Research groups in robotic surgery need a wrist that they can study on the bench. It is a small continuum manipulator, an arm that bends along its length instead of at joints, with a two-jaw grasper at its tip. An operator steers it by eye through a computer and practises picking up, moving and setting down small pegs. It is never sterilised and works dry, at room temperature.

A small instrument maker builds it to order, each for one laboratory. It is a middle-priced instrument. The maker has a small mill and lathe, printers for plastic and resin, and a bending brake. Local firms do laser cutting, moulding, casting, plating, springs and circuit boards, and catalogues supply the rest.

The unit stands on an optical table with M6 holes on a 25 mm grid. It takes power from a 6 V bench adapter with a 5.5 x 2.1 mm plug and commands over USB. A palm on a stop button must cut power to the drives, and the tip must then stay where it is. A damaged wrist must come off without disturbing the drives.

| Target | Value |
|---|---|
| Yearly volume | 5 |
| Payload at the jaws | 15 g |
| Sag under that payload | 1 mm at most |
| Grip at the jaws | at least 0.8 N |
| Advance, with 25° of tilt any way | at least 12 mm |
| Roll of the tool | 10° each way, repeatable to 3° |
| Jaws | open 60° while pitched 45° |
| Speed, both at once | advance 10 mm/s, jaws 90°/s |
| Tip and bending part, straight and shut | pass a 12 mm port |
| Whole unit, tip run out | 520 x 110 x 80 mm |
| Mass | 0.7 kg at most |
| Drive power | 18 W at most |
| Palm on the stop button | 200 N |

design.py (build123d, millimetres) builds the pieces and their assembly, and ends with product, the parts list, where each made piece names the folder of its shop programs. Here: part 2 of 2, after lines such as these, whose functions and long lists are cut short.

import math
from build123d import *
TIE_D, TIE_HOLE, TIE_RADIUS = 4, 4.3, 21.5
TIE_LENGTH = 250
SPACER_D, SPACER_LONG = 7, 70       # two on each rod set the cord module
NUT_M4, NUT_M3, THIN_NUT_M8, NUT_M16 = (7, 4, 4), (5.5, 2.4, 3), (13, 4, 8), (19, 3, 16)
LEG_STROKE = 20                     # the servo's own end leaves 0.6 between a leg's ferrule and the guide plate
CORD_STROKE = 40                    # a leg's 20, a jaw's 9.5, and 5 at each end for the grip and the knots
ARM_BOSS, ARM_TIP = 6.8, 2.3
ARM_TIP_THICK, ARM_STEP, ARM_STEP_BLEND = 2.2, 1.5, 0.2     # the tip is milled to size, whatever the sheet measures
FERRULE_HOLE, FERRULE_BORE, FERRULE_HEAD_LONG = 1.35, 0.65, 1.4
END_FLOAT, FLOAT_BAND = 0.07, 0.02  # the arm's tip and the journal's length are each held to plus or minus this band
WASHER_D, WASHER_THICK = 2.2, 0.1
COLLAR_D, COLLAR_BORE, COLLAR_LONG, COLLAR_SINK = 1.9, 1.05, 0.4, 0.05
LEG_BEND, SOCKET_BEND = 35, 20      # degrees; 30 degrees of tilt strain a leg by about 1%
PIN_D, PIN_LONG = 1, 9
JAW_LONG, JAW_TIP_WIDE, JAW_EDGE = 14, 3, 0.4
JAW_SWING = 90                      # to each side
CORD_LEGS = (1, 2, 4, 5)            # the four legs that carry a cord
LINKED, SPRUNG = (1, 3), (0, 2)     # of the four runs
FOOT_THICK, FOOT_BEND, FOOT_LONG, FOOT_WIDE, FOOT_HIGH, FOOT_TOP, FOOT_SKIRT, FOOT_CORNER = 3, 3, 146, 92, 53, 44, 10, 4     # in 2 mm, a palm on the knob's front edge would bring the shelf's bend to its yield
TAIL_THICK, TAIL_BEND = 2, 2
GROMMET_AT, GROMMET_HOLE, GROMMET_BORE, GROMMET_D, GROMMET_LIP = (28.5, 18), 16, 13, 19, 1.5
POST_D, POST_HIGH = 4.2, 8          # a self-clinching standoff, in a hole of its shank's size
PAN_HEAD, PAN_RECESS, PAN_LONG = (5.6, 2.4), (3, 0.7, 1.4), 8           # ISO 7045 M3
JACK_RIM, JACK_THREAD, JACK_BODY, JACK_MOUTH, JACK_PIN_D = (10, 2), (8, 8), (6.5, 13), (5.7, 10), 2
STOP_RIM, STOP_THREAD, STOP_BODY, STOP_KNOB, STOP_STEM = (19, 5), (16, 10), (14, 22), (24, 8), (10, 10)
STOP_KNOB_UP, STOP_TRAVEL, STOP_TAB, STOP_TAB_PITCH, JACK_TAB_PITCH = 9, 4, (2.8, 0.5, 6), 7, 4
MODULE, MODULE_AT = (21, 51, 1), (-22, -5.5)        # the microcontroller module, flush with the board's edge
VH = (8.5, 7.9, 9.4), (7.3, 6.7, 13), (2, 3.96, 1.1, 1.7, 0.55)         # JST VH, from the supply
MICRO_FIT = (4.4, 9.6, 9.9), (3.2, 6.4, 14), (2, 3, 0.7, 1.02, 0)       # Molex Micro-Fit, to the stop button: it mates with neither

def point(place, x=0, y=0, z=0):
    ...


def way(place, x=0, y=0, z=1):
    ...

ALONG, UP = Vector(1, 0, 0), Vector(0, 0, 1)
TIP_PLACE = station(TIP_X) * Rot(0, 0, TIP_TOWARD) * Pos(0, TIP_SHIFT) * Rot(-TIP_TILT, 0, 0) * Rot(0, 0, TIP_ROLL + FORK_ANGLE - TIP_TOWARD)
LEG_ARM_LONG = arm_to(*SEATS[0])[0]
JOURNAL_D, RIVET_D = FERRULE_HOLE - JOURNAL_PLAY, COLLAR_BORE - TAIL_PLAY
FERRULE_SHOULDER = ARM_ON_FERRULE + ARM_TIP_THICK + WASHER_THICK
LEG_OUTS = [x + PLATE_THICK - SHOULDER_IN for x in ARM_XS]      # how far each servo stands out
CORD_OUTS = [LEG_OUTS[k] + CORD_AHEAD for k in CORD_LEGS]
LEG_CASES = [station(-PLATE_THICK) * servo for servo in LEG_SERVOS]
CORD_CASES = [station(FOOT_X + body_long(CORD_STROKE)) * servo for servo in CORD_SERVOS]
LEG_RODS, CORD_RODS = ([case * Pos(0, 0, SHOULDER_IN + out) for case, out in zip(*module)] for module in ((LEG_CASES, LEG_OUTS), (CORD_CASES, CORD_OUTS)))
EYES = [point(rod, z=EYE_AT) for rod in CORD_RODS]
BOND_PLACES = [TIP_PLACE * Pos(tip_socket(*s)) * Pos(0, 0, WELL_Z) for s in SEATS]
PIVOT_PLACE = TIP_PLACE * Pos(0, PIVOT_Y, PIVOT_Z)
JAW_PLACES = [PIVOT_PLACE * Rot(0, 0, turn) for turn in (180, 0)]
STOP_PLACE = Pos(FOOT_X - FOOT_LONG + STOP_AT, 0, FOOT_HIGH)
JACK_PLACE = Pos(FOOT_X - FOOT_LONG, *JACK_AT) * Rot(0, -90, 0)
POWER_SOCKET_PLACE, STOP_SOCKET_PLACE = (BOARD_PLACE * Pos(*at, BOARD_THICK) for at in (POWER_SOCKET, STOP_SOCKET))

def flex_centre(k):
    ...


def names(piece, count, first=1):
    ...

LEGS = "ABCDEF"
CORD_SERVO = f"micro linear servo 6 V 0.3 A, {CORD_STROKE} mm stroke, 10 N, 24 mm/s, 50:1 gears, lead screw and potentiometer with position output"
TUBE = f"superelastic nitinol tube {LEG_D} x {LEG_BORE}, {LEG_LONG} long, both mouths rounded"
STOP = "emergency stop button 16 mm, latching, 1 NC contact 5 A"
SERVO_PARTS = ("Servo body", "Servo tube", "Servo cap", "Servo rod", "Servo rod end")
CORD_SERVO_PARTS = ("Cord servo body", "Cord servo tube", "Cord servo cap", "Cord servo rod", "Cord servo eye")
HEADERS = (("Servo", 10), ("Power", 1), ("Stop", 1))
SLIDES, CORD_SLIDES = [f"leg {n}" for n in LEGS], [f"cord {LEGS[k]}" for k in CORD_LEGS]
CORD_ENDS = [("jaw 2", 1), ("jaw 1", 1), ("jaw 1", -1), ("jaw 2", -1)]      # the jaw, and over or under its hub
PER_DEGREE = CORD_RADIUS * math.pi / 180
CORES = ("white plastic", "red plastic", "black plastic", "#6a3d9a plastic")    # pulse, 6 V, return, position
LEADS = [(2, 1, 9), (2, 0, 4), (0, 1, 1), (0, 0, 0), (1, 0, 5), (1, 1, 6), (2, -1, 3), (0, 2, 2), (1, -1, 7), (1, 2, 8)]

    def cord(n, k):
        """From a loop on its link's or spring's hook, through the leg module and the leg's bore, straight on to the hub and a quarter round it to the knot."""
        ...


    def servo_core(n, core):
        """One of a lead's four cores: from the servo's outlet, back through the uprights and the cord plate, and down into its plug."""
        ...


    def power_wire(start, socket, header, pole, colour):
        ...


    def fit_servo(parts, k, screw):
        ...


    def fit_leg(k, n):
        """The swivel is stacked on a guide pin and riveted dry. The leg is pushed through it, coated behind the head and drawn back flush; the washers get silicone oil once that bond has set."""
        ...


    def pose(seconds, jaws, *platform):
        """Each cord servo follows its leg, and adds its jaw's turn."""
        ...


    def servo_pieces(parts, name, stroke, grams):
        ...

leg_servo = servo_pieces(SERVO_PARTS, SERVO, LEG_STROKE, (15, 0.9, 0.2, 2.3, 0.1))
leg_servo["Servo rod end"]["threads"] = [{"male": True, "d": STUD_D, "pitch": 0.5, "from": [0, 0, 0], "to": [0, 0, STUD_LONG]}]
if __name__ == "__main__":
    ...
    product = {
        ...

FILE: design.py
        "yearly": 5,        # a laboratory's bench prototype, which is never sterilised
        "pieces": {
            "Front plate": {"folder": "front_plate", "material": "acrylic", "finish": "clear"},
            "Guide plate": {"folder": "guide_plate", "material": "acrylic", "finish": "clear"},
            "Cord plate": {"folder": "cord_plate", "material": "acrylic", "finish": "clear"},
            "Tail plate": {"folder": "tail_plate", "material": "aluminium 5052-H32", "finish": "aluminium"},
            "Leg arm": {"folder": "leg_arm", "material": "acrylic", "finish": "clear"},
            "Cord spring": {"folder": "cord_spring", "material": "spring steel", "finish": "steel"},
            "Cord link": {"folder": "cord_link", "material": "stainless spring steel 301", "finish": "stainless steel"},
            "Leg ferrule": {"folder": "leg_ferrule", "material": "nickel silver", "finish": "nickel silver", "set": True},
            "Leg collar": {"folder": "leg_collar", "material": "nickel silver", "finish": "nickel silver"},
            "Platform": {"folder": "platform", "material": "resin", "finish": "translucent #d6d0b4 plastic"},
            "Jaw": {"folder": "jaw", "material": "resin", "finish": "#d6d6c2 plastic"},
            "Bench foot": {"folder": "bench_foot", "material": "aluminium 5052-H32", "finish": "aluminium"},
            "Controller board": {"folder": "controller_board", "material": "FR4", "finish": "#1f6b3a plastic"},
            "Tie rod": {"bought": f"ROD M4x{TIE_LENGTH}", "finish": "zinc steel"},
            "Tie nut": {"bought": "high hexagon nut M4, UNI 5587", "material": "mild steel S235", "finish": "zinc steel", "grams": 0.9,
                        "threads": [{"male": False, "d": TIE_D, "pitch": 0.7, "from": [0, 0, 0], "to": [0, 0, NUT_M4[1]]}]},
            "Spacer": {"bought": f"round spacer {SPACER_D} x {TIE_HOLE} x {SPACER_LONG}", "material": "aluminium 6061-T6", "finish": "aluminium", "grams": 4.5},
            "Arm nut": {"bought": "ISO4032 M3", "material": "PA6", "finish": "#dfe8f2 plastic"},
            **leg_servo,
            **servo_pieces(CORD_SERVO_PARTS, CORD_SERVO, CORD_STROKE, (20, 1.5, 0.2, 3.8, 0.1)),
            "Tail screw": {"bought": f"ISO7045 M3x{PAN_LONG}"},
            **{f"Leg {n}": {"bought": TUBE, "material": "nitinol", "finish": "#5a544e paint", "grams": 0.065, "flexible": True} for n in LEGS},
            "Leg end": {"bought": TUBE, "material": "nitinol", "finish": "#5a544e paint", "grams": 0.005},
            "Thrust washer": {"bought": f"hard stainless shim washer {FERRULE_HOLE} x {WASHER_D} x {WASHER_THICK}", "material": "stainless spring steel 301", "finish": "stainless steel", "grams": 0.002},
            "Leg bond": {"bought": "two-part epoxy resin", "material": "resin", "finish": "#8a8468 plastic", "grams": 0.001},
            "Pin bond": {"bought": "two-part epoxy resin", "material": "resin", "finish": "translucent #8a8468 plastic", "grams": 0.001},
            "Jaw pin": {"bought": f"ISO2338 {PIN_D}x{PIN_LONG}", "finish": "stainless steel"},
            "Foot grommet": {"bought": f"rubber grommet for a {GROMMET_HOLE} mm hole in {FOOT_THICK} mm sheet", "material": "rubber", "finish": "black rubber", "grams": 0.8},
            "Tail grommet": {"bought": f"rubber grommet for a {GROMMET_HOLE} mm hole in {TAIL_THICK} mm sheet", "material": "rubber", "finish": "black rubber", "grams": 0.7},
            "Controller module": {"bought": f"microcontroller module {MODULE[0]} x {MODULE[1]}, castellated edges, USB socket", "material": "FR4", "finish": "#2a7a4b plastic", "grams": 3},
            "Board post": {"bought": f"STANDOFF M3x{POST_HIGH}"},
            "Board screw": {"bought": f"ISO7045 M3x{PAN_LONG}"},
            "Servo socket": {"bought": "JST PH header B4B-PH-K, 2 A", "material": "PA6", "finish": "white plastic", "grams": 0.25},
            "Servo plug": {"bought": "JST PH plug PHR-4, keyed, 2 A", "material": "PA6", "finish": "white plastic", "grams": 0.25},
            "Power socket": {"bought": "JST VH header B2P-VH, 10 A", "material": "PA6", "finish": "white plastic", "grams": 0.6},
            "Power plug": {"bought": "JST VH plug VHR-2N, keyed, 10 A", "material": "PA6", "finish": "white plastic", "grams": 0.7},
            "Stop socket": {"bought": "Molex Micro-Fit header 43650-0215, 7 A", "material": "PA6", "finish": "black plastic", "grams": 0.6},
            "Stop plug": {"bought": "Molex Micro-Fit plug 43645-0200, keyed, 7 A", "material": "PA6", "finish": "black plastic", "grams": 0.6},
            "Supply jack": {"bought": "JACK 5.5x2.1"},
            "Jack nut": {"bought": "ISO4035 M8x1"},
            "Stop button switch": {"bought": STOP, "material": "PA6", "finish": "black plastic", "grams": 9,
                                   "threads": [{"male": True, "d": 16, "pitch": 1, "from": [0, 0, 0], "to": [0, 0, -STOP_THREAD[1]]}]},
            "Stop button knob": {"bought": STOP, "material": "PA6", "finish": "#c8201a plastic", "grams": 4},
            "Stop button nut": {"bought": "panel nut M16 x 1", "material": "PA6", "finish": "black plastic", "grams": 0.5,
                                "threads": [{"male": False, "d": 16, "pitch": 1, "from": [0, 0, 0], "to": [0, 0, NUT_M16[1]]}]},
        },
        "bodies": {
            "frame": ["Front plate-1"],
            **{f"leg rod {n}": [f"{piece}-{k}" for piece in ("Servo rod", "Servo rod end", "Arm nut", "Leg arm", "Leg ferrule", "Leg collar", "Thrust washer")]
               + [f"Thrust washer-{k + 6}", f"Leg {n}-1"] for k, n in enumerate(LEGS, 1)},
            **{f"leg end {n}": [f"Leg bond-{k}"] for k, n in enumerate(LEGS, 1)},
            **{f"cord rod {LEGS[k]}": [f"Cord servo rod-{n}", f"Cord servo eye-{n}"] for n, k in enumerate(CORD_LEGS, 1)},
            **{f"cord end {LEGS[CORD_LEGS[n]]}": [f"{piece}-{k}"] for piece, runs in (("Cord spring", SPRUNG), ("Cord link", LINKED)) for k, n in enumerate(runs, 1)},
            "platform": ["Platform-1", "Jaw pin-1", "Pin bond-1", *names("Leg end", 6)], "jaw 1": ["Jaw-1"], "jaw 2": ["Jaw-2"], "stop knob": ["Stop button knob-1"],
        },
        "joins": [
            *[[f"Leg ferrule-{k}", f"Leg {n}-1", "glue"] for k, n in enumerate(LEGS, 1)],
            *[[f"Leg ferrule-{k}", f"Leg collar-{k}", "stake"] for k in range(1, 7)],
            *[[f"Leg bond-{k}", f"Leg {n}-1", "glue"] for k, n in enumerate(LEGS, 1)],
            *[[copy, "Platform-1", "glue"] for copy in ["Jaw pin-1", "Pin bond-1", *names("Leg end", 6)]],
            *[[copy, "Bench foot-1", "press"] for copy in names("Board post", 4)],
            *[[copy, "Controller board-1", "solder"] for kind, count in HEADERS for copy in names(f"{kind} socket", count)],
            ["Controller module-1", "Controller board-1", "solder"],
            # The plugs hold by their contacts' grip and a catch, and are pulled by hand
            *[[f"{kind} plug-{k}", f"{kind} socket-{k}", "press"] for kind, count in HEADERS for k in range(1, count + 1)],
        ],
        "joints": [
            *[{"name": name, "type": "slide", "on": "frame", "moves": f"leg rod {name[-1]}", "at": case.position, "axis": ALONG, "range": [-out, LEG_STROKE - out]}
              for name, case, out in zip(SLIDES, LEG_CASES, LEG_OUTS)],
            *[{"name": name, "type": "slide", "on": "frame", "moves": f"cord rod {name[-1]}", "at": case.position, "axis": ALONG, "range": [-out, CORD_STROKE - out]}
              for name, case, out in zip(CORD_SLIDES, CORD_CASES, CORD_OUTS)],
            *[{"name": f"bend {n}", "type": "ball", "on": f"leg rod {n}", "moves": f"leg end {n}", "at": flex_centre(k), "axis": ALONG,
               "range": [-LEG_BEND, LEG_BEND], "flexes": f"Leg {n}-1"} for k, n in enumerate(LEGS)],
            {"name": "socket A", "type": "ball", "on": "leg end A", "moves": "platform", "at": BOND_PLACES[0].position, "axis": way(TIP_PLACE), "range": [-SOCKET_BEND, SOCKET_BEND]},
            *[{"name": name, "type": "hinge", "on": "platform", "moves": name, "at": PIVOT_PLACE.position, "axis": way(TIP_PLACE, -1, 0, 0),
               "range": [-JAW_SWING, JAW_SWING], "after": other} for name, other in (("jaw 1", {"jaw 2": JAW_SWING}), ("jaw 2", {"jaw 1": -JAW_SWING}))],
            # A cord runs in its leg's bore as its jaw turns; the link or spring at its end has no guide, and swings on its hook.
            *[{"name": f"run {LEGS[k]}", "type": "slide", "on": f"leg rod {LEGS[k]}", "moves": f"cord end {LEGS[k]}", "at": eye, "axis": ALONG,
               "range": [-JAW_SWING * PER_DEGREE, JAW_SWING * PER_DEGREE], "slack": True} for k, eye in zip(CORD_LEGS, EYES)],
            {"name": "stop", "type": "slide", "on": "frame", "moves": "stop knob", "at": STOP_PLACE.position, "axis": -UP, "range": [0, STOP_TRAVEL],
             "holds_by": ["Stop button switch-1", "Stop button knob-1"]},
        ],
        "loops": [
            *[{"between": [f"leg end {n}", "platform"], "type": "ball", "at": BOND_PLACES[k].position, "axis": way(TIP_PLACE)} for k, n in enumerate(LEGS) if k],
            # Each link and spring hangs in its servo's eye. A spring is taken at its fitted length; for a grip its servo lets it in by 1.7
            *[{"between": [f"cord rod {LEGS[k]}", f"cord end {LEGS[k]}"], "type": "ball", "at": eye, "axis": way(rod, 1, 0, 0)} for k, rod, eye in zip(CORD_LEGS, CORD_RODS, EYES)],
        ],
        "couples": [{"follows": f"run {LEGS[k]}", "drive": name, "ratio": -up * PER_DEGREE, "cable": True} for k, (name, up) in zip(CORD_LEGS, CORD_ENDS)],
        "drives": [
            *[{"joint": name, "by": [f"Servo tube-{k}", f"Servo rod-{k}"], "rated": 20, "peak": 30, "speed": 12} for k, name in enumerate(SLIDES, 1)],
            # Two of these pull against each other on each jaw: 6.6 N on the link against 1.8 on the spring give 12 N mm after friction, or 1 N of grip.
            # A jaw holds its angle with 110 N mm/rad, so 1 N across the shut pair moves the tool point 0.7. A leg's 12 mm/s and a jaw's 90 deg/s ask 17 mm/s.
            *[{"joint": name, "by": [f"Cord servo tube-{k}", f"Cord servo rod-{k}"], "rated": 10, "peak": 15, "speed": 24} for k, name in enumerate(CORD_SLIDES, 1)],
        ],
        "tools": [{"on": "Jaw-1", "at": point(PIVOT_PLACE, z=JAW_LONG - 2), "payload_kg": 0.015}],
        # 6 V, 5 A from a bench adapter enters at the supply jack and reaches J11 of the board by two 20 AWG wires (fuse 4 A).
        # Servo rail, 6 V, 3 A with all ten stalled: through the stop button's contact (J12, two 20 AWG wires) and the enable transistor to J1 to J10, each behind a fast fuse of 0.5 A.
        # That transistor is clamped off until the module enables it; it then ramps the rail in 4 ms with 1 A, and cuts it in 0.1 ms.
        # Logic rail, 5 V, 30 mA: its own regulator ahead of the stop button; the module's USB socket takes the computer's commands.
        # Each servo holds its own driver and potentiometer; one lead of pulse, 6 V, return and position runs from it to one of J1 to J10.
        # The board reads each servo's position and current. It starts from the positions that it reads, and cuts the rail if a servo lags 0.3 mm or draws too much.
        # A leg pushes with 3.9 N at full reach and 7 N as drawn before it bows aside, and springs back from that; the work asks 2 N.
        # A cord's pull shortens its leg and arm by 0.016 mm a newton, which the controller adds to that leg's stroke.
        # The first four are the two aramid cords of the jaws, each knotted at its middle and listed as two runs
        "cables": [
            *[cord(n, k) for n, k in enumerate(CORD_LEGS)],
            *[servo_core(n, core) for n in range(len(LEADS)) for core in range(len(CORES))],
            *[power_wire(point(JACK_PLACE, 0, (pole - 0.5) * JACK_TAB_PITCH, -JACK_BODY[1]), POWER_SOCKET_PLACE, VH, pole, colour) for pole, colour in ((1, "red plastic"), (0, "black plastic"))],
            *[power_wire(point(STOP_PLACE, STOP_TAB[0] / 2, (pole - 0.5) * STOP_TAB_PITCH, -STOP_BODY[1] - STOP_TAB[2] / 2), STOP_SOCKET_PLACE, MICRO_FIT, pole, "red plastic") for pole in (1, 0)],
        ],
        "order": [
            {"put": ["Bench foot-1"]},
            {"put": names("Board post", 4), "from": [0, 0, -1], "travel": 10},
            {"put": names("Foot grommet", 2), "from": [1, 0, 0], "travel": 6},
            *[step for k in range(1, 5) for step in fit_servo(CORD_SERVO_PARTS, k, k + 6)],
            *[step for k in range(1, 4) for step in (
                {"group": f"stud {k}", "steps": [{"put": [f"Tie rod-{k}"]}, {"put": [f"Tie nut-{k + 3}"], "from": [-1, 0, 0], "travel": 15}]},
                {"put": [f"@stud {k}"], "from": [1, 0, 0], "travel": 15})],
            {"put": names("Tie nut", 3), "from": [-1, 0, 0], "travel": 9},
            {"put": names("Spacer", 3), "from": [1, 0, 0], "travel": TIE_LENGTH},
            {"put": ["Cord plate-1"], "from": [1, 0, 0], "travel": 170},
            {"put": names("Spacer", 3, 4), "from": [1, 0, 0], "travel": 170},
            {"group": "leg module", "steps": [
                {"put": ["Tail plate-1"]},
                {"put": names("Tail grommet", 2), "from": [1, 0, 0], "travel": 6},
                *[step for k in range(1, 7) for step in fit_servo(SERVO_PARTS, k, k)]]},
            {"put": ["@leg module"], "from": [1, 0, 0], "travel": 125},
            {"put": names("Tie nut", 3, 7), "from": [1, 0, 0], "travel": 95},       # 0.25 N m, on the spacers
            {"put": ["Front plate-1"], "from": [1, 0, 0], "travel": 45},
            {"put": names("Tie nut", 3, 10), "from": [1, 0, 0], "travel": 45},      # finger-tight and sealed with varnish: this plate only steadies the noses
            {"put": names("Tie nut", 3, 13), "from": [1, 0, 0], "travel": 15},
            # The wrist is built and strung on the bench, and comes off again as one by nine nuts and four hooks. Hot air frees a single leg from its open groove.
            {"group": "wrist", "steps": [
                {"put": ["Guide plate-1"]},
                *[step for k, n in enumerate(LEGS, 1) for step in fit_leg(k, n)],
                {"put": ["Platform-1"], "from": way(TIP_PLACE), "travel": 10},
                {"put": names("Leg bond", 6), "in_place": "poured"},
                *[{"put": [f"Jaw-{k}"], "from": way(place, 0, 1, 0), "travel": 10} for k, place in enumerate(JAW_PLACES, 1)],
                {"put": ["Jaw pin-1"], "from": way(TIP_PLACE, -1, 0, 0), "travel": 12},
                {"put": ["Pin bond-1"], "in_place": "poured"}]},
            {"put": ["@wrist"], "from": [1, 0, 0], "travel": 30},
            {"put": names("Tie nut", 3, 16), "from": [1, 0, 0], "travel": 10},
            {"put": names("Arm nut", 6), "from": [1, 0, 0], "travel": 8},           # tightened with the servos run out, where each leg dowels its arm to its guide hole
            {"put": names("Cord link", 2), "in_place": "threaded"},                 # into the eyes and the cords' loops; each servo's zero is taken with the jaws shut
            {"put": names("Cord spring", 2), "in_place": "threaded"},               # likewise; the servos then draw them to their preload
            {"group": "controller", "steps": [
                {"put": ["Controller board-1"]},
                {"put": ["Controller module-1"], "from": [0, 0, 1], "travel": 10},
                {"put": [copy for kind, count in HEADERS for copy in names(f"{kind} socket", count)], "from": [0, 0, 1], "travel": 10}]},
            {"put": ["@controller"], "path": [[0, 0, 15], [0, -80, 0]]},
            {"put": names("Board screw", 4), "from": [0, 0, 1], "travel": 10},
            {"put": ["Supply jack-1"], "from": [-1, 0, 0], "travel": 16},
            {"put": ["Jack nut-1"], "from": [1, 0, 0], "travel": 13},
            {"put": ["Stop button switch-1", "Stop button knob-1"], "from": [0, 0, 1], "travel": 32},
            {"put": ["Stop button nut-1"], "from": [0, 0, -1], "travel": 27},
            {"put": [copy for kind, count in HEADERS for copy in names(f"{kind} plug", count)], "from": [0, 0, 1], "travel": 12},
        ],
        "show": [
            pose(1.0, (-30, 30), 11),
            pose(0.9, (-30, 30), 10, -22, -12),
            pose(0.4, (-1, 1), 10, -22, -12),
            pose(1.0, (-1, 1), 4, 20, -6),
            pose(0.8, (-1, 1), 6, 0, 0, 14, 2),
            pose(0.9, (44, 46), 9, -14, 18, 14),
            pose(0.4, (15, 75), 9, -14, 18, 14),
            pose(1.1, (0, 0), 0),
        ],
        "tolerances": {
            "Leg arm": {"datums": [[LEG_ARM_LONG / 2, 0, 0]], "features": [{"at": [LEG_ARM_LONG + (FERRULE_HOLE + ARM_TIP) / 4, 0, ARM_TIP_THICK], "place": FLOAT_BAND}]},
            "Leg ferrule": {"datums": [[(JOURNAL_D + COLLAR_D) / 4, 0, FERRULE_HEAD_LONG]], "features": [{"at": [(RIVET_D + JOURNAL_D) / 4, 0, FERRULE_SHOULDER], "place": FLOAT_BAND}]},
        },
        "spec": {"grams": 590, "volts": 6, "watts": 18, "loads": [{"on": "Stop button switch-1", "newtons": 200, "way": -UP, "at": STOP_PLACE.position}]},
    }
